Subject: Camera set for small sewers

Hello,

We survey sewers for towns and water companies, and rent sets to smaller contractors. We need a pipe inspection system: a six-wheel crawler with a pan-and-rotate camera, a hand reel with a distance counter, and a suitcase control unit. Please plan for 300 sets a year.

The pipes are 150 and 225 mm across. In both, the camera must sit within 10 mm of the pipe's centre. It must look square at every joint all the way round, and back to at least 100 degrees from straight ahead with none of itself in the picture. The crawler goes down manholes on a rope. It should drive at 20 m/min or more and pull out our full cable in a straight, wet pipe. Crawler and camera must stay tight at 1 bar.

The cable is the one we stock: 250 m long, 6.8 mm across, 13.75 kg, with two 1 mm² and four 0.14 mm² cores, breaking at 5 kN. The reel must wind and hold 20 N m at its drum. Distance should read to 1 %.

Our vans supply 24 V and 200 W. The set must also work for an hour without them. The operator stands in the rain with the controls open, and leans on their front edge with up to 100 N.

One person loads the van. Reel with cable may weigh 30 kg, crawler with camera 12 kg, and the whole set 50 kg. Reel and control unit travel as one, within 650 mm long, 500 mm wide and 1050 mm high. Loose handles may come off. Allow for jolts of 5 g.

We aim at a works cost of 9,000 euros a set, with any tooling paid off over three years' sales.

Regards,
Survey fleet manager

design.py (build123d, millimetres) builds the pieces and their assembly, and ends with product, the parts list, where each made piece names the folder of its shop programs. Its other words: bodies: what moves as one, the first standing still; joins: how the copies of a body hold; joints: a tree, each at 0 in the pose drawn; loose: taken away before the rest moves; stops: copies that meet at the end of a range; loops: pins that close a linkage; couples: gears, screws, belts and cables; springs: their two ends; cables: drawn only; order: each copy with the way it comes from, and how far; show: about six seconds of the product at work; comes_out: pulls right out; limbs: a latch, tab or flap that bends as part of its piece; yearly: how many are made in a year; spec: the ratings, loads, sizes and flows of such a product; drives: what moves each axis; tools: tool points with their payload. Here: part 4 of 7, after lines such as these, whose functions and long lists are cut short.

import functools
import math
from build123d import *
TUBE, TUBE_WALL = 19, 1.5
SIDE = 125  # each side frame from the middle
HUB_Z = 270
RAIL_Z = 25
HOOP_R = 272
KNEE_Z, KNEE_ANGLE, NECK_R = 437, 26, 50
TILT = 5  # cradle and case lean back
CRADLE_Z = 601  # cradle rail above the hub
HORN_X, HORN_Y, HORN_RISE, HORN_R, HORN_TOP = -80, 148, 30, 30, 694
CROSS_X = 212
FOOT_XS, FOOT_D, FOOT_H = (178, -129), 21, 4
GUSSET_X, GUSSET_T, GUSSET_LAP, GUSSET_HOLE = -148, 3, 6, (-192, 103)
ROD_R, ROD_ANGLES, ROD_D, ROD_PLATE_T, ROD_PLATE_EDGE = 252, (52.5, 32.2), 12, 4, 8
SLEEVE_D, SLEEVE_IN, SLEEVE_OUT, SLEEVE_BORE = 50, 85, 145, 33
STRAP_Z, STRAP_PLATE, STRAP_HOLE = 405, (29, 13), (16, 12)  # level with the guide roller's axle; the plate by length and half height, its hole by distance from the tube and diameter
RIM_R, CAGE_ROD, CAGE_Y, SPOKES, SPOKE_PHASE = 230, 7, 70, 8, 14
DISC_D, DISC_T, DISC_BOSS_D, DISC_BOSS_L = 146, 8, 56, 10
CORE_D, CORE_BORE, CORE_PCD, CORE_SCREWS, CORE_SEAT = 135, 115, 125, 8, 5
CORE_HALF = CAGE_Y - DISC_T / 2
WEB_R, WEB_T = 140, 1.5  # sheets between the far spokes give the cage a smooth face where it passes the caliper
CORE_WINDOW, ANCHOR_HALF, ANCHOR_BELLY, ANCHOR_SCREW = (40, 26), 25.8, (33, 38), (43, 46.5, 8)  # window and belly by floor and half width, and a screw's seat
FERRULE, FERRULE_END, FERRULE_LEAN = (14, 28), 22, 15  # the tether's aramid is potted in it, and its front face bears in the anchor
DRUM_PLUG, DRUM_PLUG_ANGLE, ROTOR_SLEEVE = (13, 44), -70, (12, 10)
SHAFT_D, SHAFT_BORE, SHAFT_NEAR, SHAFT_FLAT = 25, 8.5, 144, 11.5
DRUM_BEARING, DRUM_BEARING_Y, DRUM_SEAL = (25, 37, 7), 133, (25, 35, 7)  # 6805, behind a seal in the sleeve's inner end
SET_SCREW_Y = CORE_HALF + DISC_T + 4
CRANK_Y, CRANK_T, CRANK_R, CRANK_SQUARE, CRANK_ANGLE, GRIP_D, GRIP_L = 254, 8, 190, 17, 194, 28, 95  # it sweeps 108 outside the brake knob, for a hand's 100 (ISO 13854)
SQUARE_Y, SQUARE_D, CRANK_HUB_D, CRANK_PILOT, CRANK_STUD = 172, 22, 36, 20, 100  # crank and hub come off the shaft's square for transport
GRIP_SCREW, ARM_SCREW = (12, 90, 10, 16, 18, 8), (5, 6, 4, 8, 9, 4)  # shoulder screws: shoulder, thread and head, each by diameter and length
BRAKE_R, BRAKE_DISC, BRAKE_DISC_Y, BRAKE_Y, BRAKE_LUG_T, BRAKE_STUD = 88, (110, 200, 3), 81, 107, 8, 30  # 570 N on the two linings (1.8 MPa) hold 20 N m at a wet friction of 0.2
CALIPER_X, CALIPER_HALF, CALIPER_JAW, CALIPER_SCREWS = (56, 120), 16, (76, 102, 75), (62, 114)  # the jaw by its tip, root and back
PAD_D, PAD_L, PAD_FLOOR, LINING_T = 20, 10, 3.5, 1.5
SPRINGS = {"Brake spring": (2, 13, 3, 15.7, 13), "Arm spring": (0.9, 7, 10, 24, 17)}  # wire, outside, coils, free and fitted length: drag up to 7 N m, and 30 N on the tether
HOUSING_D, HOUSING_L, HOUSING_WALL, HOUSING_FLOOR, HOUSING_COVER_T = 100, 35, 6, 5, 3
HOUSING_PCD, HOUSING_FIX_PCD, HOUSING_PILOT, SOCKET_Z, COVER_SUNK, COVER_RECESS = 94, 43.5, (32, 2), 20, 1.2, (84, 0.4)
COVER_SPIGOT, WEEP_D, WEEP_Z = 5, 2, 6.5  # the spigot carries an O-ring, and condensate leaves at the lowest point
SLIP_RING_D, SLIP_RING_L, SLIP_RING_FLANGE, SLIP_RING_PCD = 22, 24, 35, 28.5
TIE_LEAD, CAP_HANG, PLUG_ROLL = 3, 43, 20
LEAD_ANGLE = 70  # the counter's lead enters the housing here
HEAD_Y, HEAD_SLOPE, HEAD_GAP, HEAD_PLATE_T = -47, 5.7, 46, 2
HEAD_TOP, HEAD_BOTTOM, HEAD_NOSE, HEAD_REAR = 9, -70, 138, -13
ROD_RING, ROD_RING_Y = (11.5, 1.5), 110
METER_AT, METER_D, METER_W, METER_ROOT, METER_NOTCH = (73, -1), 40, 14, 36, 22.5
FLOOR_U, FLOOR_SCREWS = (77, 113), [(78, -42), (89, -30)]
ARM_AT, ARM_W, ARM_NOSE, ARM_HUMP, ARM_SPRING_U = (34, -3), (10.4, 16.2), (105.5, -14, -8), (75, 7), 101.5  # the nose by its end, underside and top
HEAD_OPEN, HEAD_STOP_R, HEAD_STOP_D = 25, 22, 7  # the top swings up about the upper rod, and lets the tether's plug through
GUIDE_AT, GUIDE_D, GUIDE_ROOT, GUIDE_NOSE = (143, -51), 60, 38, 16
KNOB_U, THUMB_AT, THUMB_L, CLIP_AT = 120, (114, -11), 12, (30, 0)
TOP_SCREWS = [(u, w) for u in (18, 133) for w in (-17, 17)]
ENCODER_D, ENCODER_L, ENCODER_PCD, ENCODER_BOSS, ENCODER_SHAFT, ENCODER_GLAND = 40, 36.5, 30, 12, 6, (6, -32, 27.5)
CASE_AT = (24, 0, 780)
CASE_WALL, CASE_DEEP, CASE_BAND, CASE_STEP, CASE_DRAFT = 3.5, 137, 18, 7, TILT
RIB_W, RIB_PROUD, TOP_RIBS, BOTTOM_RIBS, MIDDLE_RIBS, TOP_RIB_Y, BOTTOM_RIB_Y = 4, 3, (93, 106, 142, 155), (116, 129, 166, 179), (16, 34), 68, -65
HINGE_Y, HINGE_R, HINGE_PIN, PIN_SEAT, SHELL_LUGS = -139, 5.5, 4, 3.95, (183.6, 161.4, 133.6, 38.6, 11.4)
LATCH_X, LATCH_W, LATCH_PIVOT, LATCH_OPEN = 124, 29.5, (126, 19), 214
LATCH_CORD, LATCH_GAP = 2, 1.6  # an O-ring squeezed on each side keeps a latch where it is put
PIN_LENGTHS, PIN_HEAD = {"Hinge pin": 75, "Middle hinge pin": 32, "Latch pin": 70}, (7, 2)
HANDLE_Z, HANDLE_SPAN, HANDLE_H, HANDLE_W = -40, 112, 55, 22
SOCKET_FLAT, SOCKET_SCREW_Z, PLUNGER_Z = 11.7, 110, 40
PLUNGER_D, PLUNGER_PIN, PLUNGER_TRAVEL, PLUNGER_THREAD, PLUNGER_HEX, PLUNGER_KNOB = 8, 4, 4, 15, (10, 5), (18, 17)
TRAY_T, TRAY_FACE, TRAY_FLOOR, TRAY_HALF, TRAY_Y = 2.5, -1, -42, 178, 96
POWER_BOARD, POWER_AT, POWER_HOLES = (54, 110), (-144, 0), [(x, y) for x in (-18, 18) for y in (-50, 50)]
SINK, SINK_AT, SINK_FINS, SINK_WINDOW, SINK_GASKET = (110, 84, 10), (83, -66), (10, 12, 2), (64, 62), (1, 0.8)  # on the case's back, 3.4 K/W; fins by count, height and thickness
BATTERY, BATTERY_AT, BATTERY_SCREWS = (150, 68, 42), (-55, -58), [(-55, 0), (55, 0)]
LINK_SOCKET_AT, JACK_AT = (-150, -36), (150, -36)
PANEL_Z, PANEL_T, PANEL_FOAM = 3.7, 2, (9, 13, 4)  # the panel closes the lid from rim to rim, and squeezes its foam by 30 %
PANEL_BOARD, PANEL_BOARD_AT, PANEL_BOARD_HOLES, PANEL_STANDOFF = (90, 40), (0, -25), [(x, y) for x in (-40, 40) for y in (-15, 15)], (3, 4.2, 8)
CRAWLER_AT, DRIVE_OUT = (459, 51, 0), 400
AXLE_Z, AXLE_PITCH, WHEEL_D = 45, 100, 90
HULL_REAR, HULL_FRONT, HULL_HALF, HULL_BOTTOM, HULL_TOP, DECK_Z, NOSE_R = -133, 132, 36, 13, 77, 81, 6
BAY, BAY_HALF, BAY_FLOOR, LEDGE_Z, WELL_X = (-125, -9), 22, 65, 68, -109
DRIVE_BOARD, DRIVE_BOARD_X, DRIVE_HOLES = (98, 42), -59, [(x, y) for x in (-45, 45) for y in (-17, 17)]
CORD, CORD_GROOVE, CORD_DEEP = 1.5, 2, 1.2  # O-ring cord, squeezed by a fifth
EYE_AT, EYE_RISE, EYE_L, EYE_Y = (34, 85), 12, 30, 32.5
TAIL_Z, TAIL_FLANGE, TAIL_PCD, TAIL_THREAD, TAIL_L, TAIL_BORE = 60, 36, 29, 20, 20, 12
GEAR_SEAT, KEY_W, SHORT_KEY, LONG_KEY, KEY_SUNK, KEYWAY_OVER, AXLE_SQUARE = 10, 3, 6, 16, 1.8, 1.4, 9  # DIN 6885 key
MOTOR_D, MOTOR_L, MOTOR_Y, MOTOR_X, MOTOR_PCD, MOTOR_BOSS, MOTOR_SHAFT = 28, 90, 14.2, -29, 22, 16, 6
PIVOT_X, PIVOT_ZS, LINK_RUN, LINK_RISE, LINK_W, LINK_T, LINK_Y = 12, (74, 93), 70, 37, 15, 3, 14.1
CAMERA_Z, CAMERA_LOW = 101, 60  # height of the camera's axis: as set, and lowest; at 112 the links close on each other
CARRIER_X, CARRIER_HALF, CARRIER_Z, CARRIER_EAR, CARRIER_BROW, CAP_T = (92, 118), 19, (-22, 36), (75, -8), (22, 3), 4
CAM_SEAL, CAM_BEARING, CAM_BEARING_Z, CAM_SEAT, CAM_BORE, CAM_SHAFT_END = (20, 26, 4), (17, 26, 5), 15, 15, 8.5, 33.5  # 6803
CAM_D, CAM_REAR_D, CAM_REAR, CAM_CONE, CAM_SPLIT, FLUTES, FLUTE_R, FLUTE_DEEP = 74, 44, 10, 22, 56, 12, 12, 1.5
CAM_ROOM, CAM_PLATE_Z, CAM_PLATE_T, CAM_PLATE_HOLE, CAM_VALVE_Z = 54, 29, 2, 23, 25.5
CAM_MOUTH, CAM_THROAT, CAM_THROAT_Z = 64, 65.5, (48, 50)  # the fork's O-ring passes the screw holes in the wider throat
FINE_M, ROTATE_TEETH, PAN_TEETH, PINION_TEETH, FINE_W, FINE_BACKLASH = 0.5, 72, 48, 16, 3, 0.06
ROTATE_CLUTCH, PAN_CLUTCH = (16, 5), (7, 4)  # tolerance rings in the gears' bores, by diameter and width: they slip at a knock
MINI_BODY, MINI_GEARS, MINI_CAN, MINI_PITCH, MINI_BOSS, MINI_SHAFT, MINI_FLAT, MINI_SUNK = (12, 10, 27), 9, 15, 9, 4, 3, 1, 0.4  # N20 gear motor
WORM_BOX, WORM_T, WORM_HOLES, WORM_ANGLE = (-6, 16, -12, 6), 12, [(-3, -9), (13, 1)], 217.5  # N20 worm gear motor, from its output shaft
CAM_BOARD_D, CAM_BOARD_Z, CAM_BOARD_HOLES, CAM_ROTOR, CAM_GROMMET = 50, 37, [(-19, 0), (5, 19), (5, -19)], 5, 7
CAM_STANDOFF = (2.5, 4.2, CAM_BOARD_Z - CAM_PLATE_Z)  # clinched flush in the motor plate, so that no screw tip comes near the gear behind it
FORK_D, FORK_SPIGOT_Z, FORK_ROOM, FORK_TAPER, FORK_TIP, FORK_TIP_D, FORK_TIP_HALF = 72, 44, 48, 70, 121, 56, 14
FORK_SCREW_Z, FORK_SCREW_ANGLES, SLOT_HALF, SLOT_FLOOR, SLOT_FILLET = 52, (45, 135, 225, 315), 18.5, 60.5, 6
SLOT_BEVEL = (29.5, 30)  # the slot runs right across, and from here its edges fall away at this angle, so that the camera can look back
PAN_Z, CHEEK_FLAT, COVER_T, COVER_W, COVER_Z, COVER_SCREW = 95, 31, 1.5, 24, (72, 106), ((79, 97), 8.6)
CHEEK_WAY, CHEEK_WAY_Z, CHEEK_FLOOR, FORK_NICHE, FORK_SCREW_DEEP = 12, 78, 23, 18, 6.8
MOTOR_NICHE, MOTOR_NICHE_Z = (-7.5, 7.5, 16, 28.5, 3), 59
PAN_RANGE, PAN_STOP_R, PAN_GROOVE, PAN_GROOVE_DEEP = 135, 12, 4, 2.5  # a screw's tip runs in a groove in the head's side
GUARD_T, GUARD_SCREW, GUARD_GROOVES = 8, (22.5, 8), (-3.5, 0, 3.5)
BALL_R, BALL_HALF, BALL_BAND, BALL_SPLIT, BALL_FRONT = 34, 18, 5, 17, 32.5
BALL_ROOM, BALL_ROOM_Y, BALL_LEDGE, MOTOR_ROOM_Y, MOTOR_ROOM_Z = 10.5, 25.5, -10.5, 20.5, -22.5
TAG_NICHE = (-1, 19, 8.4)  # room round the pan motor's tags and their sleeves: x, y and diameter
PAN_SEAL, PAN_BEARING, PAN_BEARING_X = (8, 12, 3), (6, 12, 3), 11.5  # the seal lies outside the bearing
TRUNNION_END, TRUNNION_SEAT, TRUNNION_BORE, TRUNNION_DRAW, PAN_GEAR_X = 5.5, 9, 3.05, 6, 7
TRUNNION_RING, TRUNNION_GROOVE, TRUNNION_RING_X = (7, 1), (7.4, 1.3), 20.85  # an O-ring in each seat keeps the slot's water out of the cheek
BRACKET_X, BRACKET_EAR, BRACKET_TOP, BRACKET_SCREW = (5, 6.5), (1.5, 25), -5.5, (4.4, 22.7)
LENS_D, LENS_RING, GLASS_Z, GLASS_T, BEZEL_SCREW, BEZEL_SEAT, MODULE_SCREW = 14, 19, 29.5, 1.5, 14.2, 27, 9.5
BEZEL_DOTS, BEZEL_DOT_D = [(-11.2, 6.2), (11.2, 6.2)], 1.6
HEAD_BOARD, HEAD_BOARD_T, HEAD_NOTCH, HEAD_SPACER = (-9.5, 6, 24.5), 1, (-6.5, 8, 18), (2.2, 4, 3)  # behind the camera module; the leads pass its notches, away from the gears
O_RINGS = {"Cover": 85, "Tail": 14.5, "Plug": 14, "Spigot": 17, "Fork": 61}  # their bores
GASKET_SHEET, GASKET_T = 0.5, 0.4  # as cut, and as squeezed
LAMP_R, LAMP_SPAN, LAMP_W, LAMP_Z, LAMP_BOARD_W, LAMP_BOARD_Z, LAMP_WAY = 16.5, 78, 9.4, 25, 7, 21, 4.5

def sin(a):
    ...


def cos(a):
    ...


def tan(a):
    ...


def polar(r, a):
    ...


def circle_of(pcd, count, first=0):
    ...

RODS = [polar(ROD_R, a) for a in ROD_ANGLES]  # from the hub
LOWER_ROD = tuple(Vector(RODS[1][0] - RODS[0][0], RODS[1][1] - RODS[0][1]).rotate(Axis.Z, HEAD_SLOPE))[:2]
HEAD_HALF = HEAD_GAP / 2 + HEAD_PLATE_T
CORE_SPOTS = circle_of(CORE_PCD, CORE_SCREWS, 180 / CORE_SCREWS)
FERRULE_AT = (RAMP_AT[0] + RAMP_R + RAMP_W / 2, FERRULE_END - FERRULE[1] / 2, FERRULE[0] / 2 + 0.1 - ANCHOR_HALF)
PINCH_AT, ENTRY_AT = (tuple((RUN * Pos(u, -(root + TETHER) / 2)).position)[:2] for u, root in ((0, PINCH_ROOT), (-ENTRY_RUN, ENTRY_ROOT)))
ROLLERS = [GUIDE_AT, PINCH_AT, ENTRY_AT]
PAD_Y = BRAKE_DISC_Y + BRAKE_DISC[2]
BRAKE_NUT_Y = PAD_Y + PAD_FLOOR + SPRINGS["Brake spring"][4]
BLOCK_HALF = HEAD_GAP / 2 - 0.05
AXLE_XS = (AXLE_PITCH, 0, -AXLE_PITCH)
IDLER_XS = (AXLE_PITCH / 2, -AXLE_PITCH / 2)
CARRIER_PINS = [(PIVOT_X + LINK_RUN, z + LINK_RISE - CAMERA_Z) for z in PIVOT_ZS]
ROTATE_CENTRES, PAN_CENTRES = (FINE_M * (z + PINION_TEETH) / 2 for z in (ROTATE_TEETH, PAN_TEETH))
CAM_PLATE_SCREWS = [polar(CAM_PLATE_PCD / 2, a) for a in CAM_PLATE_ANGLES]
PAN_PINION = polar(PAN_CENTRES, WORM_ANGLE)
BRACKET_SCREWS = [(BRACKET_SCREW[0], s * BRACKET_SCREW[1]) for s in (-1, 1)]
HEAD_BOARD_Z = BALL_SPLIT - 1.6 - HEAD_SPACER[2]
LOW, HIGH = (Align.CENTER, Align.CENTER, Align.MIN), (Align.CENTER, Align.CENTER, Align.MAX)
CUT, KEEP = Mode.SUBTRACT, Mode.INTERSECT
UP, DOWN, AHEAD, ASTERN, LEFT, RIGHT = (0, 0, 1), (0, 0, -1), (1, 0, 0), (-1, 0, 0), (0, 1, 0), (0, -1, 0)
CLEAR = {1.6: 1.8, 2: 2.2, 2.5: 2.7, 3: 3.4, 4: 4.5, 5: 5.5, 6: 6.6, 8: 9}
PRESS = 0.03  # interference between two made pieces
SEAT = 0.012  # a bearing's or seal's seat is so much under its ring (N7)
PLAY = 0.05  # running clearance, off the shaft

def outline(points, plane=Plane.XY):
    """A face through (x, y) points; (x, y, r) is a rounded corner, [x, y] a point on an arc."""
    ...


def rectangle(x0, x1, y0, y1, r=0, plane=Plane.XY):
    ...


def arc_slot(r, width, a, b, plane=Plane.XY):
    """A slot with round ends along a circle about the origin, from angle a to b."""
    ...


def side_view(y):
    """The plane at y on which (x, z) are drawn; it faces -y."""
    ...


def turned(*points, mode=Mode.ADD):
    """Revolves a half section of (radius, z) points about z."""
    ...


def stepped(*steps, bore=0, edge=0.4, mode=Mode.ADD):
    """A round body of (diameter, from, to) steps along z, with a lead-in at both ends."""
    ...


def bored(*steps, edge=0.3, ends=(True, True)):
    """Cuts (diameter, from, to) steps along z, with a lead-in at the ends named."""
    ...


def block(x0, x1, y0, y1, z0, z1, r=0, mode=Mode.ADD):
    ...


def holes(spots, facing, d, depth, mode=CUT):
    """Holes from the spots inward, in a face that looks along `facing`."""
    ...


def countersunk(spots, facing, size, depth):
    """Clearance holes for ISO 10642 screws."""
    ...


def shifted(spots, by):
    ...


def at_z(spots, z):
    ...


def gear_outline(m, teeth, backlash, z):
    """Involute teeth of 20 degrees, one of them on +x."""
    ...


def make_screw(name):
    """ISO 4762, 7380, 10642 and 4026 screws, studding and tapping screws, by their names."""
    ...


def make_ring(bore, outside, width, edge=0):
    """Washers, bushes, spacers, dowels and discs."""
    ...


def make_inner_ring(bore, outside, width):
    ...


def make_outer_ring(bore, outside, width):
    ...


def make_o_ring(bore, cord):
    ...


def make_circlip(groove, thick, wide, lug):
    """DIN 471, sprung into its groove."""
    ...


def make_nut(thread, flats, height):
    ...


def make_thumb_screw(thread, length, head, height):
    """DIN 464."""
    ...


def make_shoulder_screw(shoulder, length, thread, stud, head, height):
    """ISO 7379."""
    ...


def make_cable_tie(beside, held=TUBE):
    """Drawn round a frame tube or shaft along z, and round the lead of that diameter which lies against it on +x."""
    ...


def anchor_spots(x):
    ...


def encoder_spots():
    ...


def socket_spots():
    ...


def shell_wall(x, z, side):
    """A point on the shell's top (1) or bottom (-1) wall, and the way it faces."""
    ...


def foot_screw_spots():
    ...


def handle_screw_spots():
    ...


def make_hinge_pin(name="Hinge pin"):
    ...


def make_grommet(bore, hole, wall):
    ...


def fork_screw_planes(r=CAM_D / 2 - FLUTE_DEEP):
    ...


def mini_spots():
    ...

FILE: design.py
def make_motor_plate():
    with BuildPart() as plate:
        stepped((CAM_MOUTH - 0.3, 0, CAM_PLATE_T), edge=0)
        for spots, d in (([(0, 0)], CAM_PLATE_HOLE), ([(ROTATE_CENTRES, 0)], MINI_BOSS + PLAY), (CAM_PLATE_SCREWS, CLEAR[2.5]), (CAM_BOARD_HOLES, CAM_STANDOFF[1])):
            holes(at_z(spots, CAM_PLATE_T), UP, d, CAM_PLATE_T)
        countersunk(at_z(mini_spots(), MINI_SUNK), DOWN, 1.6, CAM_PLATE_T)
    return plate.part


def make_camera_slip_ring():
    with BuildPart() as stator:
        stepped((CAM_BORE - PLAY, CAM_SHAFT_END - 16, CAM_SHAFT_END - 0.3), edge=0.3)
        holes([(0, 0, CAM_SHAFT_END)], UP, CAM_ROTOR + 0.15, 5)
    return stator.part


def make_camera_slip_rotor():
    with BuildPart() as rotor:
        stepped((CAM_ROTOR, CAM_SHAFT_END - 5, CAM_BOARD_Z + 4), edge=0.3)
    return rotor.part


def make_camera_board():
    with BuildPart() as board:
        stepped((CAM_BOARD_D, 0, 1.6), edge=0)
        block(ROTATE_CENTRES - MINI_BODY[1] / 2 - 0.6, CAM_BOARD_D, -MINI_BODY[0] / 2 - 0.6, MINI_BODY[0] / 2 + 0.6, 0, 1.6, 1.2, CUT)  # the motor stands through
        holes(at_z(CAM_BOARD_HOLES, 1.6), UP, 2.7, 1.6)
        holes([(0, 0, 1.6)], UP, CAM_GROMMET, 1.6)
    return board.part


def cover_outline(grow, plane):
    (z0, z1), r = COVER_Z, COVER_W / 2
    return outline([(-r - grow, z0 - grow, 6 + grow), (r + grow, z0 - grow, 6 + grow), (r + grow, z1 - r), [0, z1 + grow], (-r - grow, z1 - r)], plane)


def cover_spots(x):
    return [(x, s * COVER_SCREW[1], z) for z in COVER_SCREW[0] for s in (-1, 1)]


def guard_spots(z, sides=(-1, 1)):
    return [(s * GUARD_SCREW[0], t * GUARD_SCREW[1], z) for s in sides for t in (-1, 1)]


def fork_blank():
    """The fork as it leaves the lathe."""
    r, tip, spigot, throat, groove = FORK_D / 2, FORK_TIP_D / 2, (CAM_MOUTH - PLAY) / 2, (CAM_THROAT - 2 * PLAY) / 2, FORK_SPIGOT_Z + 1.5
    with BuildPart() as blank:
        turned((FORK_ROOM / 2, FORK_SPIGOT_Z), (spigot - 0.4, FORK_SPIGOT_Z), (spigot, FORK_SPIGOT_Z + 0.4), (spigot, groove), (CAM_MOUTH / 2 - CORD_DEEP, groove), (CAM_MOUTH / 2 - CORD_DEEP, groove + CORD_GROOVE),
               (spigot, groove + CORD_GROOVE), (spigot, CAM_THROAT_Z[0] + 0.4), (throat, CAM_THROAT_Z[1] + 0.4), (throat, CAM_SPLIT), (r, CAM_SPLIT),
               (r, FORK_TAPER), [r - (r - tip) / 4, (FORK_TAPER + FORK_TIP) / 2], (tip, FORK_TIP), (0, FORK_TIP), (0, CAM_SPLIT + 1), (FORK_ROOM / 2, CAM_SPLIT + 1))
    return blank.part


def slot_outline(grow, y):
    half, floor, r = SLOT_HALF + grow, SLOT_FLOOR - grow, SLOT_FILLET + grow
    return outline([(-half, floor, r), (half, floor, r), (half, FORK_TIP + 1), (-half, FORK_TIP + 1)], side_view(y))

def make_fork():
    (edge, angle), out = SLOT_BEVEL, FORK_D / 2 + 0.5
    with BuildPart() as fork:
        add(fork_blank())
        extrude(slot_outline(0, 0), out, both=True, mode=CUT)
        for s in (-1, 1):
            loft([slot_outline(-tan(angle), s * (edge - 1)), slot_outline((out - edge) * tan(angle), s * out)], ruled=True, mode=CUT)
            face = Plane.YZ.offset(s * CHEEK_FLAT)
            extrude(outline([(s * FORK_TIP_HALF, FORK_TIP), (s * 34, PAN_Z - 4), (s * 40, PAN_Z - 4), (s * 40, FORK_TIP)], Plane.YZ), FORK_D, both=True, mode=CUT)  # the cheeks narrow toward their tips
            block(s * CHEEK_FLAT, s * FORK_D, -FORK_D, FORK_D, COVER_Z[0] - 2, FORK_TIP, mode=CUT)
            extrude(cover_outline(0.1, face), COVER_T + GASKET_T, (-s, 0, 0), mode=CUT)
            extrude(rectangle(-CHEEK_WAY / 2, CHEEK_WAY / 2, CHEEK_WAY_Z, PAN_Z + CHEEK_WAY / 2, CHEEK_WAY / 2, face), CHEEK_FLAT - CHEEK_FLOOR, (-s, 0, 0), mode=CUT)
            holes([(s * CHEEK_FLAT, 0, PAN_Z)], (s, 0, 0), TRUNNION_SEAT, CHEEK_FLAT - SLOT_HALF)
            with Locations(Plane((s * CHEEK_FLOOR, 0, PAN_Z), z_dir=(s, 0, 0))):
                Cone(TRUNNION_SEAT / 2, TRUNNION_SEAT / 2 + 0.3, 0.3, align=HIGH, mode=CUT)
            holes(cover_spots(s * CHEEK_FLAT), (s, 0, 0), 2, 8)
        holes([(CHEEK_FLOOR, 0, PAN_Z - PAN_STOP_R)], AHEAD, 3, CHEEK_FLOOR - SLOT_HALF)
        block(*MOTOR_NICHE[:4], FORK_SPIGOT_Z, MOTOR_NICHE_Z, MOTOR_NICHE[4], CUT)
        holes([(-FORK_NICHE, 0, FORK_SPIGOT_Z)], DOWN, FORK_NICHE, CAM_SPLIT + 1 - FORK_SPIGOT_Z)
        holes([(-CHEEK_FLOOR - 1, 0, CAM_SPLIT + 1)], DOWN, 4, CHEEK_WAY_Z - CAM_SPLIT + 3)  # way for the head's lead
        with Locations((-CHEEK_FLOOR - 1, 0, CHEEK_WAY_Z + 4)):
            Cone(2, 0, 1.2, align=LOW, mode=CUT)
        holes(guard_spots(FORK_TIP), UP, 2, 6.5)
        for at, facing in fork_screw_planes(CAM_THROAT / 2):
            holes([at], facing, 2.5, FORK_SCREW_DEEP)  # blind: they lie on the wet side of the O-ring
    return fork.part


def make_cheek_cover():
    with BuildPart() as cover:
        extrude(cover_outline(0, Plane.XY), COVER_T)
        countersunk([(y, z, COVER_T) for _, y, z in cover_spots(0)], UP, 2, COVER_T)
    return cover.part


def make_cheek_gasket():
    with BuildPart() as gasket:
        extrude(cover_outline(0, Plane.XY), GASKET_SHEET)
        holes([(y, z, GASKET_SHEET) for _, y, z in cover_spots(0)], UP, CLEAR[2], GASKET_SHEET)
    return gasket.part


def make_guard():
    """Rubber buffer on a cheek's tip, drawn for the left one."""
    shape = lambda inset, z: outline([(SLOT_HALF, inset - FORK_TIP_HALF, 1), (24.5 - inset / 2, inset - FORK_TIP_HALF), [FORK_TIP_D / 2 - inset / 2, 0], (24.5 - inset / 2, FORK_TIP_HALF - inset), (SLOT_HALF, FORK_TIP_HALF - inset, 1)], Plane.XY.offset(z))
    with BuildPart() as guard:
        loft([shape(0, 0), shape(1.5, GUARD_T)], ruled=True)
        for y in GUARD_GROOVES:
            block(SLOT_HALF, FORK_TIP_D, y - 0.5, y + 0.5, GUARD_T - 0.8, GUARD_T, mode=CUT)
        holes(guard_spots(GUARD_T, [1]), UP, 4, GUARD_T - 3.5)
        holes(guard_spots(GUARD_T, [1]), UP, CLEAR[2], GUARD_T)
    return guard.part


def make_trunnion():
    """z is the distance from the camera's middle. Cones lead it into the seal and into the fork; an M4 screw in its head draws it out."""
    shoulder, end = PAN_BEARING_X + PAN_BEARING[2], CHEEK_FLOOR + 1
    root, width = TRUNNION_GROOVE
    with BuildPart() as trunnion:
        stepped((PAN_BEARING[0], TRUNNION_END, shoulder), (PAN_SEAL[0] - 0.8, shoulder, shoulder), (PAN_SEAL[0], shoulder + 1.1, BALL_HALF + 0.3), (TRUNNION_SEAT + PRESS, SLOT_HALF + 0.5, CHEEK_FLOOR),
                (CHEEK_WAY - 1, CHEEK_FLOOR, end), edge=0.3)
        stepped((CHEEK_WAY, TRUNNION_RING_X - width / 2, TRUNNION_RING_X + width / 2), bore=root, edge=0, mode=CUT)
        bored((TRUNNION_BORE, TRUNNION_END, end - TRUNNION_DRAW), (4, end - TRUNNION_DRAW, end), ends=(True, False))
    return trunnion.part


def make_pan_gear():
    with BuildPart() as gear:
        extrude(gear_outline(FINE_M, PAN_TEETH, FINE_BACKLASH, PAN_GEAR_X), FINE_W)
        stepped((9.6, TRUNNION_END, PAN_GEAR_X), edge=0)
        bored((PAN_CLUTCH[0], TRUNNION_END, PAN_GEAR_X + FINE_W))
    return gear.part


# The pan head's pieces stand on the pan axis, x
def head_blank():
    """The head as it leaves the lathe, about x: a level band between two bevels, with a seat for bearing and seal in each side."""
    side, seat = math.sqrt(BALL_R**2 - BALL_HALF**2), (PAN_BEARING[1] - SEAT) / 2
    half = [(BALL_BAND, BALL_R), (BALL_HALF, side), (BALL_HALF, seat + 0.3), (BALL_HALF - 0.3, seat), (PAN_BEARING_X, seat), (PAN_BEARING_X, seat - 1)]
    with BuildPart() as blank:
        revolve(outline([*half, *[(-x, r) for x, r in half[::-1]]]), Axis.X)
    return blank.part


def pan_groove():
    """The ends of the stop groove's centre line, as angles from +y toward +z; the screw is 3 across."""
    half = PAN_RANGE - math.degrees((PAN_GROOVE - 3) / 2 / PAN_STOP_R)
    return 270 - half, 270 + half


def make_head_shell():
    with BuildPart() as shell:
        add(head_blank())
        block(-BALL_R, BALL_R, -BALL_R, BALL_R, BALL_SPLIT - GASKET_T, BALL_R, mode=CUT)
        block(-BALL_ROOM, BALL_ROOM, -BALL_ROOM_Y, BALL_ROOM_Y, BALL_LEDGE, BALL_SPLIT, 4.2, CUT)
        block(-BALL_ROOM, BALL_ROOM, -MOTOR_ROOM_Y, MOTOR_ROOM_Y, MOTOR_ROOM_Z, BALL_LEDGE, 4.2, CUT)
        holes([(*TAG_NICHE[:2], BALL_LEDGE)], UP, TAG_NICHE[2], BALL_LEDGE - MOTOR_ROOM_Z)
        extrude(arc_slot(PAN_STOP_R, PAN_GROOVE, *pan_groove(), Plane.YZ.offset(BALL_HALF)), PAN_GROOVE_DEEP, ASTERN, mode=CUT)
        holes([(s * BEZEL_SCREW, 0, BALL_SPLIT) for s in (-1, 1)], UP, 2, 7.5)
        holes(at_z(BRACKET_SCREWS, BALL_LEDGE), UP, 2, 6.5)
    return shell.part


def pan_motor_spots(x):
    return [(x, PAN_PINION[0] + y, PAN_PINION[1] + z) for y, z in WORM_HOLES]


def make_pan_bracket():
    (inner, outer), (ear_x, ear_y), gap = BRACKET_X, BRACKET_EAR, MOTOR_ROOM_Y - 0.3
    with BuildPart() as bracket:
        block(inner, outer, -gap, gap, MOTOR_ROOM_Z + 0.4, BALL_LEDGE)
        block(ear_x, outer, -ear_y, ear_y, BALL_LEDGE, BRACKET_TOP)
        block(ear_x, inner, -gap, gap, BALL_LEDGE, BRACKET_TOP, mode=CUT)
        holes([(outer, *PAN_PINION)], AHEAD, MINI_BOSS + PLAY, outer - inner)
        countersunk(pan_motor_spots(outer), AHEAD, 2, outer - inner)
        holes(at_z(BRACKET_SCREWS, BRACKET_TOP), UP, CLEAR[2], BRACKET_TOP - BALL_LEDGE)
    return bracket.part


def make_pan_sensor():
    """Stands on the pan motor's gearbox, with its chip on the axis before the trunnion's magnet."""
    foot = PAN_PINION[1] + WORM_BOX[3]
    with BuildPart() as sensor:
        block(-3, 3, -4, 4, foot, foot + 1)
        block(2, 3, -4, 4, foot, 4)
        block(3, 4, -1.5, 1.5, -1.5, 1.5)
    return sensor.part


def kidney(width, z, turn=0):
    """A lamp cluster's outline, above the lens."""
    return arc_slot(LAMP_R, width, 90 - LAMP_SPAN / 2 + turn, 90 + LAMP_SPAN / 2 + turn, Plane.XY.offset(z))


def bezel_blank():
    """The bezel as it leaves the lathe."""
    across = lambda z: (math.sqrt(BALL_R**2 - z**2), z)
    with BuildPart() as blank:
        turned((0, BALL_SPLIT), across(BALL_SPLIT), list(across(26)), across(BALL_FRONT), (0, BALL_FRONT))
        bored((LENS_D - 1, BALL_SPLIT, GLASS_Z), (LENS_RING - 1, GLASS_Z, BALL_FRONT), ends=(True, False))
    return blank.part


def make_bezel():
    with BuildPart() as bezel:
        add(bezel_blank())
        for s in (-1, 1):
            block(s * BALL_HALF, s * BALL_R, -BALL_R, BALL_R, 0, BALL_R, mode=CUT)
            extrude(kidney(LAMP_W, LAMP_Z, 90 - 90 * s), BALL_R, mode=CUT)
            extrude(kidney(LAMP_BOARD_W + 0.4, LAMP_BOARD_Z, 90 - 90 * s), BALL_R, mode=CUT)
            holes([(0, s * LAMP_R, LAMP_BOARD_Z)], UP, LAMP_WAY, LAMP_BOARD_Z - BALL_SPLIT)
            holes([(s * BEZEL_SCREW, 0, BALL_R)], UP, 4.2, BALL_R - BEZEL_SEAT)
            holes([(s * BEZEL_SCREW, 0, BALL_R)], UP, CLEAR[2], BALL_R)
            holes([(0, s * MODULE_SCREW, BALL_SPLIT)], DOWN, 2, 6.5)
        holes(at_z(BEZEL_DOTS, BALL_FRONT), UP, BEZEL_DOT_D, BALL_FRONT - GLASS_Z)
    return bezel.part


def make_bezel_gasket():
    with BuildPart() as gasket:
        stepped((2 * math.sqrt(BALL_R**2 - BALL_SPLIT**2), 0, GASKET_SHEET), edge=0)
        block(-BALL_HALF, BALL_HALF, -BALL_R, BALL_R, 0, GASKET_SHEET, mode=KEEP)
        block(-BALL_ROOM, BALL_ROOM, -BALL_ROOM_Y, BALL_ROOM_Y, 0, GASKET_SHEET, 4.2, CUT)
        holes([(s * BEZEL_SCREW, 0, GASKET_SHEET) for s in (-1, 1)], UP, CLEAR[2], GASKET_SHEET)
    return gasket.part


def make_lamp_window():
    with BuildPart() as window:
        extrude(kidney(LAMP_W - 0.2, LAMP_Z), BALL_R)
        Sphere(BALL_R, rotation=(0, 90, 0), mode=KEEP)
    return window.part


def make_lamp_board():
    with BuildPart() as board:
        extrude(kidney(LAMP_BOARD_W, 0), 1)
    return board.part


def make_lens_ring():
    with BuildPart() as ring:
        stepped((LENS_RING - 1 + 2 * PRESS, GLASS_Z + GLASS_T, BALL_FRONT), (LENS_RING, BALL_FRONT, BALL_FRONT + 0.8), edge=0.2)
        bored((LENS_D, GLASS_Z + GLASS_T, BALL_FRONT + 0.8), edge=0.6, ends=(False, True))
    return ring.part


def make_camera_module():
    """Sensor board and focusing lens; the board's front lies on z = 0."""
    with BuildPart() as module:
        block(-8, 8, -12, 12, -1.6, 0, 2)
        block(-6, 6, -6, 6, -3.8, -1.6)
        stepped((LENS_D - 1.1, 0, GLASS_Z - BALL_SPLIT - 0.5))
        holes([(0, 0, GLASS_Z - BALL_SPLIT)], UP, 8, 1.5)
        holes([(0, s * MODULE_SCREW, 0) for s in (-1, 1)], UP, CLEAR[2], 1.6)
    return module.part


def make_head_board():
    """Shares the trunnion's lead out to camera module, lamps, pan motor and pan sensor."""
    (left, right, end), (notch, near, far) = HEAD_BOARD, HEAD_NOTCH
    with BuildPart() as board:
        block(left, right, -end, end, 0, HEAD_BOARD_T, 3.5)
        for s in (-1, 1):
            block(left - 2, notch, s * near, s * far, 0, HEAD_BOARD_T, 1, CUT)
        holes([(0, s * MODULE_SCREW, HEAD_BOARD_T) for s in (-1, 1)], UP, CLEAR[2], HEAD_BOARD_T)
    return board.part


# ---- Where things stand
def on(spots, facing, frame=Location()):
    """Places for screws whose heads look along `facing`."""
    return [frame * Plane(at, z_dir=facing).location for at in spots]


def across(s, y, x=0, z=HUB_Z):
    """Reel: z points outward on the near (-1) or far (1) side; x stays."""
    return Pos(x, s * y, z) * Rot(-90 * s, 0, 0)


def flat_at(y, z=0):
    """Reel: a flat piece in (x, height), whose thickness runs from y toward the viewer."""
    return Pos(0, y, z) * Rot(90, 0, 0)


def outward(s, x, y=0, z=AXLE_Z):
    """Crawler: z points outward on the left (1) or right (-1) side; x stays."""
    return CRAWLER * Pos(x, s * y, z) * Rot(-90 * s, 0, 0)


def keyed(d, z):
    """A key's place in a shaft of that diameter, with its middle at z."""
    return Plane((d / 2 - KEY_SUNK, 0, z), x_dir=UP, z_dir=AHEAD).location


def pan_side(s, x=0):
    """Camera: z points outward along the pan axis; y looks forward."""
    return PAN * Plane((s * x, 0, 0), x_dir=(0, s, 0), z_dir=(s, 0, 0)).location


CASE = Plane(CASE_AT, x_dir=LEFT, z_dir=(cos(TILT), 0, sin(TILT))).location
CRADLE = Pos(HORN_X, 0, CRADLE_Z + HORN_X * tan(TILT)) * Rot(0, -TILT, 0)
SOCKETS = [CRADLE * Pos(0, s * HORN_Y, 0) for s in (-1, 1)]
PLUNGER = SOCKETS[1] * Plane((-TUBE / 2 - 0.5 - PLUNGER_THREAD, 0, PLUNGER_Z), z_dir=ASTERN).location
HEAT_SINK = CASE * Pos(*SINK_AT, -CASE_DEEP - SINK_GASKET[1])
PANEL = CASE * Pos(*PANEL_BOARD_AT, PANEL_Z + PANEL_STANDOFF[2])
HEAD = Pos(RODS[0][0], HEAD_Y, HUB_Z + RODS[0][1]) * Rot(90, 0, 0) * Rot(0, 0, -HEAD_SLOPE)
HEAD_LID = HEAD * Pos(0, HEAD_TOP, 0) * Rot(-90, 0, 0)
METER = HEAD * Pos(*METER_AT, ARM_W[1])
ARM_SPRING = HEAD * Plane((ARM_SPRING_U, ARM_NOSE[2], sum(ARM_W) / 2), z_dir=LEFT).location
HOUSING = across(-1, SLEEVE_OUT + GASKET_T)
DRUM = Pos(0, 0, HUB_Z) * Rot(0, -SPOKE_PHASE, 0)
CORE = DRUM * across(1, 0, 0, 0)
DRUM_TIE = CORE * Rot(0, 0, DRUM_PLUG_ANGLE)
ANCHOR = CORE * Rot(0, 0, -FERRULE_LEAN) * Pos(FERRULE_AT)  # the ferrule's middle; the tether leaves along y
CRANK = Pos(0, CRANK_Y, HUB_Z) * Rot(0, -CRANK_ANGLE, 0) * Rot(-90, 0, 0)
BRAKE = across(1, 0)
CRAWLER = Pos(CRAWLER_AT) * Rot(0, 0, -90)
CARRIER = CRAWLER * Pos(0, 0, CAMERA_Z)
CAMERA = CARRIER * Plane((CARRIER_X[1], 0, 0), x_dir=LEFT, z_dir=AHEAD).location
PAN = CAMERA * Pos(0, 0, PAN_Z)
TAIL = CRAWLER * Plane((HULL_REAR, 0, TAIL_Z), x_dir=LEFT, z_dir=ASTERN).location
ROTATE = CAMERA * Rot(0, 0, 90)  # the rotate motor lies on top
ROTATE_MOTOR = ROTATE * Pos(ROTATE_CENTRES, 0, CAM_PLATE_Z + CAM_PLATE_T) * Rot(180, 0, 90)
PAN_MOTOR = PAN * Plane((BRACKET_X[0], *PAN_PINION), x_dir=LEFT, z_dir=AHEAD).location
PAN_PHASE = Rot(0, 0, WORM_ANGLE + 180 / PINION_TEETH)
HEAD_PLACE = PAN * Pos(0, 0, HEAD_BOARD_Z) * Rot(180, 0, 0)  # the head board's plugs look astern
LOWER_PLUG = HOUSING * Plane((0, 1.5 - HOUSING_D / 2, SOCKET_Z), x_dir=ASTERN, z_dir=RIGHT).location
CAP_TIE = Plane((HORN_X - 19, -SIDE, CRADLE_Z + (HORN_X - 19) * tan(TILT)), x_dir=(sin(TILT), 0, -cos(TILT)), z_dir=(cos(TILT), 0, sin(TILT))).location
CAP = Plane((CAP_TIE * Pos(TUBE / 2 + TIE_LEAD + 0.55, 0, 0)).position, x_dir=(sin(CAP_HANG), 0, -cos(CAP_HANG)), z_dir=(-cos(CAP_HANG), 0, -sin(CAP_HANG))).location * Pos(0, 0, 25.4)
UPPER_PLUG = CAP * Rot(0, 0, PLUG_ROLL)
TIES = [Plane((0, -SIDE, KNEE_Z - 14), x_dir=LEFT, z_dir=UP).location, Plane(((KNEE_Z - 521) * -tan(KNEE_ANGLE), -SIDE, 521), x_dir=LEFT, z_dir=(sin(KNEE_ANGLE), 0, cos(KNEE_ANGLE))).location,
        *[Plane((HOOP_R * cos(a), -SIDE, HUB_Z + HOOP_R * sin(a)), x_dir=LEFT, z_dir=(sin(a), 0, -cos(a))).location for a in (75.5, 59)]]
SIDES = (1, -1)
WHEELS = [(s, x) for s in SIDES for x in AXLE_XS]
IDLERS = [(s, x) for s in SIDES for x in IDLER_XS]
POWER = CASE * Pos(*POWER_AT, TRAY_FLOOR - TRAY_T - 10) * Rot(0, 180, 0)
DRIVE = CRAWLER * Pos(DRIVE_BOARD_X, 0, LEDGE_Z)
PINIONS = [CRAWLER * Plane((0, s * MOTOR_Y, AXLE_Z), x_dir=(0, -s, 0), z_dir=ASTERN).location for s in SIDES]
MOTORS = [CRAWLER * Plane((MOTOR_X, s * MOTOR_Y, AXLE_Z), x_dir=(0, s, 0), z_dir=AHEAD).location for s in SIDES]
PIVOTS = [(PIVOT_X, PIVOT_ZS[0]), *[(x, CAMERA_Z + z) for x, z in CARRIER_PINS]]  # the three pins: lower rear, lower front, upper front
EYES = [outward(s, EYE_AT[0], EYE_Y, EYE_AT[1]) * Rot(0, 0, 180 + s * EYE_RISE) for s in SIDES]
LATCHES = [CASE * Pos(x, *LATCH_PIVOT) for x in (-LATCH_X, LATCH_X)]

# Every piece: its folder, material and finish, or the name that it is bought by
ORANGE, CASE_ORANGE, ANODISED = "#f0480c paint", "#f85c18 plastic", "black anodised"
STEEL, STAINLESS, SHEET, ALU, ACETAL = "mild steel S235", "stainless steel 303", "stainless steel 304", "aluminium 6061-T6", "acetal (POM)"
MADE = {
    **dict.fromkeys(["Side triangle", "Hoop", "Upright", "Front loop", "Horn", "Cross tube", "Foot stub", "Corner plate", "Rod plate", "Strap plate", "Hub sleeve", "Brake lug"], (STEEL, ORANGE)),
    **dict.fromkeys(["Rim", "Spoke", "Spoke web", "Hub disc", "Crank"], (STEEL, "black paint")),
    **dict.fromkeys(["Hub housing", "Housing cover", "Deck cover", "Carrier cap", "Lock knob", "Camera housing", "Bezel", "Measuring wheel", "Lift base", "Brake caliper", "Horn socket", "Crank hub"], (ALU, ANODISED)),
    **dict.fromkeys(["Drum core", "Tether anchor", "Rear block", "Wheel arm", "Motor bulkhead", "Carrier", "Fork", "Head shell", "Motor plate", "Pan bracket", "Wheel hub"], (ALU, "aluminium")),  # those that get wet are anodised clear
    **dict.fromkeys(["Drum shaft", "Guide rod", "Roller pin", "Tail socket", "Bearing cartridge", "Idler pin", "Wheel lock", "Lift pin", "Lock bolt", "Trunnion", "Lens ring"], (STAINLESS, "stainless steel")),
    **dict.fromkeys(["Stub axle", "Drive axle", "Camera shaft"], ("stainless steel 420", "stainless steel")),  # hardened where their seals run; a trunnion carries the pan magnet, and stays non-magnetic
    **dict.fromkeys(["Head plate", "Head top", "Head floor", "Left side plate", "Right side plate", "Lift link", "Cheek cover", "Brake disc"], (SHEET, "stainless steel")),
    **dict.fromkeys(["Crank grip", "Nose block", "Slider", "Guide roller", "Pinch roller", "Entry roller"], (ACETAL, "black plastic")),
    **dict.fromkeys(["Axle gear", "Idler gear"], ("alloy steel 42CrMo4", "steel")),
    **dict.fromkeys(["Rotate gear", "Pan gear", "Fine pinion"], ("brass C360", "brass")),
    **dict.fromkeys(["Cheek gasket", "Bezel gasket", "Sink gasket", "Housing gasket", "Joystick gasket"], ("rubber NBR", "black rubber")),
    **dict.fromkeys(["Nose cover", "Control panel"], ("aluminium 5052-H32", ANODISED)),
    "Hull": ("brass C360", "nickel"), "Heat sink": ("aluminium 6063-T6", ANODISED),
    **dict.fromkeys(SPRINGS, (SHEET, "stainless steel")),
    **dict.fromkeys(["Tyre", "Guard"], ("rubber NR", "black rubber")),
    **dict.fromkeys(["Drive board", "Camera board", "Head board", "Lamp board", "Power board", "Panel board"], ("FR4", "green")),
    "Case shell": ("ABS", "black plastic"), "Screen tray": ("ABS", "black plastic"), "Case lid": ("ABS", CASE_ORANGE),
    "Latch": ("PA12", CASE_ORANGE), "Case foot": ("ABS", "black plastic"), "Lamp window": ("resin", "white plastic"),
}
SCREWS = {  # A2-70; the machine screws of drum, crank and crawler go in with medium threadlocker, and the wheel bolts have a nylon patch
    "Core screw": "ISO4762 M5x16", "Brake disc screw": "ISO10642 M5x30", "Caliper screw": "ISO4762 M6x20", "Anchor screw": "ISO7380 M4x10", "Ferrule screw": "ISO4026 M5x10", "Disc set screw": "ISO4026 M6x16",
    "Housing screw": "ISO4762 M3x12", "Slip ring screw": "ISO4762 M2.5x6", "Cover screw": "ISO7380 M2.5x8",
    "Rod screw": "ISO7380 M5x12", "Head screw": "ISO7380 M4x10", "Floor screw": "ISO7380 M3x5", "Top screw": "ISO4762 M3x8", "Clip screw": "ISO7380 M3x10", "Encoder screw": "ISO7380 M3x10", "Wheel set screw": "ISO4026 M4x5", "Head stop screw": "ISO4762 M4x8",
    "Tray screw": "TAPPING 2.9x9.5", "Panel screw": "TAPPING 2.9x9.5", "Foot screw": "TAPPING 2.9x13", "Handle screw": "ISO7380 M5x12", "Battery screw": "ISO7380 M4x10", "Computer screw": "ISO7380 M4x10",
    "Power board screw": "ISO7380 M3x6", "Power tray screw": "ISO7380 M3x6", "Joystick screw": "ISO7380 M3x8", "Converter screw": "ISO7380 M3x16", "Sink screw": "ISO7380 M3x10", "Socket screw": "ISO7380 M5x16", "Panel board screw": "ISO7380 M3x6",
    "Side screw": "ISO10642 M3x10", "Deck screw": "ISO10642 M3x10", "Nose screw": "ISO7380 M3x6", "Tail screw": "ISO4762 M3x8", "Motor screw": "ISO10642 M3x16", "Bulkhead screw": "ISO7380 M4x10",
    "Drive board screw": "ISO7380 M2.5x5", "Resistor screw": "ISO7380 M2.5x5", "Wheel bolt": "ISO10642 M6x16", "Base screw": "ISO4762 M5x16", "Link screw": "ISO7380 M4x8",
    "Cap screw": "ISO10642 M3x10", "Camera lock screw": "ISO4026 M5x8", "Plate screw": "ISO4762 M2.5x8", "Camera board screw": "ISO7380 M2.5x8", "Pan motor screw": "ISO10642 M2x4",
    "Fork screw": "ISO10642 M2.5x8", "Cheek screw": "ISO10642 M2x6", "Guard screw": "ISO4762 M2x8", "Bracket screw": "ISO4762 M2x10", "Bezel screw": "ISO4762 M2x16", "Module screw": "ISO4762 M2x10", "Pan stop screw": "ISO4762 M3x8",
}

if __name__ == "__main__":
    piece = functools.cache(lambda name: make_screw(SCREWS[name]) if name in SCREWS else globals()["make_" + name.lower().replace(" ", "_")]())

    def put(what, *places):
        shape = piece(what) if isinstance(what, str) else what
        return [place * shape for place in places]

    HERE, BOTH = Location(), (-1, 1)
    assembly = Compound(children=[
        # reel frame
        *put("Side triangle", *[flat_at(s * SIDE) for s in BOTH]),  # Side triangle
        *put("Hoop", *[flat_at(s * SIDE, HUB_Z) for s in BOTH]),  # Hoop
        *put("Upright", HERE),  # Upright
        *put("Front loop", HERE),  # Front loop
        *put("Horn", *[CRADLE * Plane((0, s * SIDE, 0), x_dir=(0, s, 0), z_dir=(s, 0, 0)).location for s in BOTH]),  # Horn
        *put("Cross tube", *[across(1, 0, s * CROSS_X, RAIL_Z) for s in BOTH]),  # Cross tube
        *put("Foot stub", *[Pos(x, s * SIDE, FOOT_H) for s in BOTH for x in FOOT_XS]),  # Foot stub
        *put("Rubber foot", *[Pos(x, s * SIDE, FOOT_H) for s in BOTH for x in FOOT_XS]),  # Rubber foot
        *put("Corner plate", *[flat_at(s * (SIDE + TUBE / 2 + GUSSET_T / 2) + GUSSET_T / 2) for s in BOTH]),  # Corner plate
        *put("Rod plate", *[flat_at(s * SIDE + ROD_PLATE_T / 2, HUB_Z) for s in BOTH]),  # Rod plate
        *put("Strap plate", *[flat_at(s * SIDE + ROD_PLATE_T / 2, STRAP_Z) for s in BOTH]),  # Strap plate
        *put("Hub sleeve", *[across(s, 0) for s in BOTH]),  # Hub sleeve
        *put("Brake lug", BRAKE * Pos(0, 0, BRAKE_Y)),  # Brake lug
        *put("Brake caliper", BRAKE),  # Brake caliper
        *put("Caliper screw", *on([(x, 0, BRAKE_Y + BRAKE_LUG_T) for x in CALIPER_SCREWS], UP, BRAKE)),  # Caliper screw
        *put(make_ring(0, PAD_D, LINING_T), BRAKE * Pos(BRAKE_R, 0, BRAKE_DISC_Y - LINING_T)),  # Brake lining
        *put("Brake pad", BRAKE * Pos(BRAKE_R, 0, PAD_Y)),  # Brake pad
        *put("Brake spring", BRAKE * Pos(BRAKE_R, 0, PAD_Y + PAD_FLOOR)),  # Brake spring
        *put(make_nut(8, 13, 4), BRAKE * Pos(BRAKE_R, 0, BRAKE_NUT_Y)),  # Brake nut
        *put("Star knob", BRAKE * Pos(BRAKE_R, 0, PAD_Y + PAD_FLOOR + BRAKE_STUD)),  # Brake knob
        *put(make_cable_tie(TIE_LEAD), *TIES, CAP_TIE),  # Cable tie
        # drum
        *put("Rim", *[DRUM * across(s, CAGE_Y, 0, 0) for s in BOTH]),  # Rim
        *put("Spoke", *[DRUM * Pos(0, s * CAGE_Y, 0) * Rot(0, 360 * k / SPOKES, 0) for s in BOTH for k in range(SPOKES)]),  # Spoke
        *put("Spoke web", *[CORE * Rot(0, 0, 360 * k / SPOKES - 90) * Pos(0, 0, CAGE_Y + CAGE_ROD / 2 - WEB_T) for k in range(SPOKES)]),  # Spoke web
        *put("Hub disc", *[DRUM * across(s, 0, 0, 0) for s in BOTH]),  # Hub disc
        *put("Drum core", CORE),  # Drum core
        *put("Tether anchor", CORE),  # Tether anchor
        *put("Anchor screw", *on(anchor_spots(ANCHOR_SCREW[0]), AHEAD, CORE)),  # Anchor screw
        *put(make_ring(0, *FERRULE, 0.4), *on([(0, -FERRULE[1] / 2, 0)], LEFT, ANCHOR)),  # Tether ferrule
        *put("Ferrule screw", *on([(-FERRULE[0] / 2 - 10, 0, 0)], ASTERN, ANCHOR)),  # Ferrule screw
        *put("Drum plug", DRUM_TIE * Pos((SHAFT_D + DRUM_PLUG[0]) / 2, 0, 0)),  # Drum plug
        *put(make_cable_tie(DRUM_PLUG[0], SHAFT_D), DRUM_TIE * Pos(0, 0, 10)),  # Drum tie
        *put("Core screw", *on(at_z(CORE_SPOTS, CORE_SEAT - CORE_HALF - DISC_T), DOWN, CORE)),  # Core screw
        *put(make_ring(5.3, 10, BRAKE_DISC_Y - CORE_HALF - DISC_T + CORE_SEAT), *on(at_z(CORE_SPOTS, CORE_HALF + DISC_T - CORE_SEAT), UP, CORE)),  # Disc spacer
        *put("Brake disc", CORE * Pos(0, 0, BRAKE_DISC_Y)),  # Brake disc
        *put("Brake disc screw", *on(at_z(CORE_SPOTS, PAD_Y), UP, CORE)),  # Brake disc screw
        *put("Tether coil", CORE),  # Tether coil
        *put("Drum shaft", CORE),  # Drum shaft
        *put("Disc set screw", *on([(SHAFT_FLAT + 16, s * SET_SCREW_Y, 0) for s in BOTH], AHEAD, DRUM)),  # Disc set screw
        *put(make_outer_ring(*DRUM_BEARING), *[across(s, DRUM_BEARING_Y) for s in BOTH]),  # Drum bearing outer
        *put(make_inner_ring(*DRUM_BEARING), *[across(s, DRUM_BEARING_Y) for s in BOTH]),  # Drum bearing inner
        *put("Drum seal", *[across(s, SLEEVE_IN) for s in BOTH]),  # Drum seal
        *put(make_circlip(23.9, 1.2, 3, 4.4), *[across(s, DRUM_BEARING_Y + DRUM_BEARING[2] + 0.05) for s in BOTH]),  # Drum circlip
        *put("Crank hub", CORE),  # Crank hub
        *put("Crank", CRANK),  # Crank
        *put(make_ring(10.5, 20, 2), CRANK * Pos(0, 0, CRANK_T)),  # Crank washer
        *put(make_thumb_screw(10, CRANK_STUD, 36, 23), CRANK * Pos(0, 0, CRANK_T + 2)),  # Crank screw
        *put("Crank grip", CRANK * Pos(CRANK_R, 0, CRANK_T + 0.2)),  # Crank grip
        *put(make_shoulder_screw(*GRIP_SCREW), CRANK * Pos(CRANK_R, 0, CRANK_T)),  # Grip screw
        *put(make_nut(10, 16, 5), CRANK * Pos(CRANK_R, 0, -5)),  # Grip nut
        # hub housing and link lead
        *put("Housing gasket", HOUSING * Pos(0, 0, -GASKET_SHEET)),  # Housing gasket
        *put("Hub housing", HOUSING),  # Hub housing
        *put(make_grommet(TIE_LEAD, 6, HOUSING_FLOOR), HOUSING * Pos(polar(36, LEAD_ANGLE))),  # Housing grommet
        *put("Housing screw", *on(at_z(circle_of(HOUSING_FIX_PCD, 3, 90), HOUSING_FLOOR), UP, HOUSING)),  # Housing screw
        *put("Drum slip ring", HOUSING * Pos(0, 0, HOUSING_FLOOR)),  # Drum slip ring
        *put("Drum slip rotor", HOUSING * Pos(0, 0, HOUSING_FLOOR - 11)),  # Drum slip rotor
        *put(make_ring(SHAFT_BORE - 0.3, ROTOR_SLEEVE[0] + 0.2, ROTOR_SLEEVE[1]), CORE * Pos(0, 0, -SHAFT_NEAR)),  # Rotor sleeve

        *put("Slip ring screw", *on(at_z(circle_of(SLIP_RING_PCD, 3, 30), HOUSING_FLOOR + 2), UP, HOUSING)),  # Slip ring screw
        *put("Housing cover", HOUSING * Pos(0, 0, HOUSING_L)),  # Housing cover
        *put(make_o_ring(O_RINGS["Cover"], CORD), HOUSING * Pos(0, 0, HOUSING_L - COVER_SPIGOT / 2)),  # Cover O-ring
        *put("Cover screw", *on(at_z(circle_of(HOUSING_PCD, 4, 45), HOUSING_L + HOUSING_COVER_T - COVER_SUNK), UP, HOUSING)),  # Cover screw
        *put("Link socket", LOWER_PLUG),  # Link socket
        *put("Link plug", LOWER_PLUG * Pos(0, 0, 3), UPPER_PLUG),  # Link plug
        *put("Plug cap", CAP * Rot(0, 0, 90)),  # Plug cap
        # counter head
        *put("Guide rod", *[across(1, 0, x, HUB_Z + z) for x, z in RODS]),  # Guide rod
        *put(make_o_ring(*ROD_RING), across(1, ROD_RING_Y, RODS[0][0], HUB_Z + RODS[0][1])),  # Rod O-ring
        *put("Rod screw", *[across(s, SIDE + ROD_PLATE_T / 2, x, HUB_Z + z) for s in BOTH for x, z in RODS]),  # Rod screw
        *put("Head plate", HEAD * Pos(0, 0, HEAD_GAP / 2), HEAD * Pos(0, 0, -HEAD_HALF)),  # Head plate
        *put("Slider", HEAD, HEAD * Pos(LOWER_ROD) * Rot(180, 0, 0)),  # Slider
        *put("Nose block", HEAD),  # Nose block
        *put("Rear block", HEAD),  # Rear block
        *put("Head floor", HEAD),  # Head floor
        *put("Floor screw", *[p for s in SIDES for p in on(at_z(FLOOR_SCREWS, s * HEAD_HALF), (0, 0, s), HEAD)]),  # Floor screw
        *put("Roller pin", *[HEAD * Pos(at) for at in ROLLERS]),  # Roller pin
        *put("Guide roller", HEAD * Pos(GUIDE_AT)),  # Guide roller
        *put("Pinch roller", HEAD * Pos(PINCH_AT)),  # Pinch roller
        *put("Entry roller", HEAD * Pos(ENTRY_AT)),  # Entry roller
        *put("Head screw", *[p for s in SIDES for p in on(at_z(ROLLERS, s * HEAD_HALF), (0, 0, s), HEAD)]),  # Head screw
        *put("Head stop screw", *[p for s in SIDES for p in on(at_z([polar(HEAD_STOP_R, -HEAD_OPEN)], s * BLOCK_HALF), (0, 0, s), HEAD)]),  # Head stop screw
        *put(make_thumb_screw(5, THUMB_L, 20, 11.5), *[p for s in SIDES for p in on(at_z([THUMB_AT], s * HEAD_HALF), (0, 0, s), HEAD)]),  # Thumb screw
        *put("Wheel arm", HEAD),  # Wheel arm
        *put(make_shoulder_screw(*ARM_SCREW), HEAD * Pos(*ARM_AT, ARM_W[0] - 0.1)),  # Arm screw
        *put("Arm spring", ARM_SPRING),  # Arm spring
        *put("Encoder", METER),  # Encoder
        *put("Encoder shaft", METER),  # Encoder shaft
        *put("Encoder screw", *on(at_z(encoder_spots(), ARM_W[0]), DOWN, HEAD)),  # Encoder screw
        *put("Measuring wheel", HEAD * Pos(METER_AT)),  # Measuring wheel
        *put("Wheel set screw", *on([(ENCODER_SHAFT / 2 + 4.5, 0, -METER_W / 2 - 4)], AHEAD, HEAD * Pos(METER_AT))),  # Wheel set screw
        *put("Head top", HEAD_LID),  # Head top
        *put("Top screw", *on(at_z(TOP_SCREWS, HEAD_PLATE_T), UP, HEAD_LID)),  # Top screw
        *put("Ball knob", HEAD_LID * Pos(KNOB_U, 0, HEAD_PLATE_T)),  # Ball knob
        *put("Counter connector", HEAD_LID * Pos(*CLIP_AT, HEAD_PLATE_T)),  # Counter connector
        *put("Clip screw", HEAD_LID * Pos(*CLIP_AT, HEAD_PLATE_T + 1.5)),  # Clip screw
        # control unit
        *put("Case shell", CASE),  # Case shell
        *put("Case lid", CASE),  # Case lid
        *put("Lid seal", CASE),  # Lid seal
        *put("Hinge pin", *[p for s in BOTH for p in on([(s * (SHELL_LUGS[0] + RIB_W / 2), HINGE_Y, 0)], (s, 0, 0), CASE)]),  # Hinge pin
        *put(make_hinge_pin("Middle hinge pin"), *[p for s in BOTH for p in on([(s * (SHELL_LUGS[3] + RIB_W / 2), HINGE_Y, 0)], (s, 0, 0), CASE)]),  # Middle hinge pin
        *put("Latch", *LATCHES),  # Latch
        *put(make_ring(0, HINGE_PIN, PIN_LENGTHS["Latch pin"], 0.4), *[p for latch in LATCHES for p in on([(-PIN_LENGTHS["Latch pin"] / 2, 0, 0)], AHEAD, latch)]),  # Latch pin
        *put(make_o_ring(HINGE_PIN, LATCH_CORD), *[p for latch in LATCHES for p in on([(s * (LATCH_W + LATCH_GAP) / 2, 0, 0) for s in BOTH], AHEAD, latch)]),  # Latch O-ring
        *put("Handle", CASE * Plane(shell_wall(0, HANDLE_Z, 1)[0], x_dir=AHEAD, z_dir=shell_wall(0, HANDLE_Z, 1)[1]).location),  # Handle
        *put(make_ring(5.7, 10, 1), *[CASE * Plane(at, z_dir=-Vector(facing)).offset(CASE_WALL).location for at, facing in handle_screw_spots()]),  # Handle seal
        *put("Handle screw", *[CASE * Plane(at, z_dir=-Vector(facing)).offset(CASE_WALL + 1).location for at, facing in handle_screw_spots()]),  # Handle screw
        *put("Case foot", *[Pos(0, s * HORN_Y, 0) for s in BOTH]),  # Case foot
        *put("Foot screw", *[CASE * Plane(at, z_dir=-Vector(facing)).offset(CASE_WALL).location for at, facing in foot_screw_spots()]),  # Foot screw
        *put("Horn socket", *SOCKETS),  # Horn socket
        *put(make_ring(5.7, 10, 1), *on(at_z(socket_spots(), -CASE_DEEP), DOWN, CASE)),  # Socket seal
        *put("Socket screw", *on(at_z(socket_spots(), -CASE_DEEP - 1), DOWN, CASE)),  # Socket screw
        *put("Plunger body", PLUNGER),  # Plunger body
        *put("Plunger pin", PLUNGER),  # Plunger pin
        *put("Battery", CASE * Pos(*BATTERY_AT, CASE_WALL - CASE_DEEP)),  # Battery
        *put(make_ring(4.5, 7, 1), *on(at_z(shifted(BATTERY_SCREWS, BATTERY_AT), -CASE_DEEP), DOWN, CASE)),  # Battery seal
        *put("Battery screw", *on(at_z(shifted(BATTERY_SCREWS, BATTERY_AT), -CASE_DEEP - 1), DOWN, CASE)),  # Battery screw
        *put("Link socket", *on(at_z([LINK_SOCKET_AT], -CASE_DEEP), DOWN, CASE)),  # Case socket
        *put("Jack", *on(at_z([JACK_AT], -CASE_DEEP), DOWN, CASE)),  # Supply jack
        *put(make_nut(8, 11, 2), CASE * Pos(*JACK_AT, CASE_WALL - CASE_DEEP)),  # Jack nut
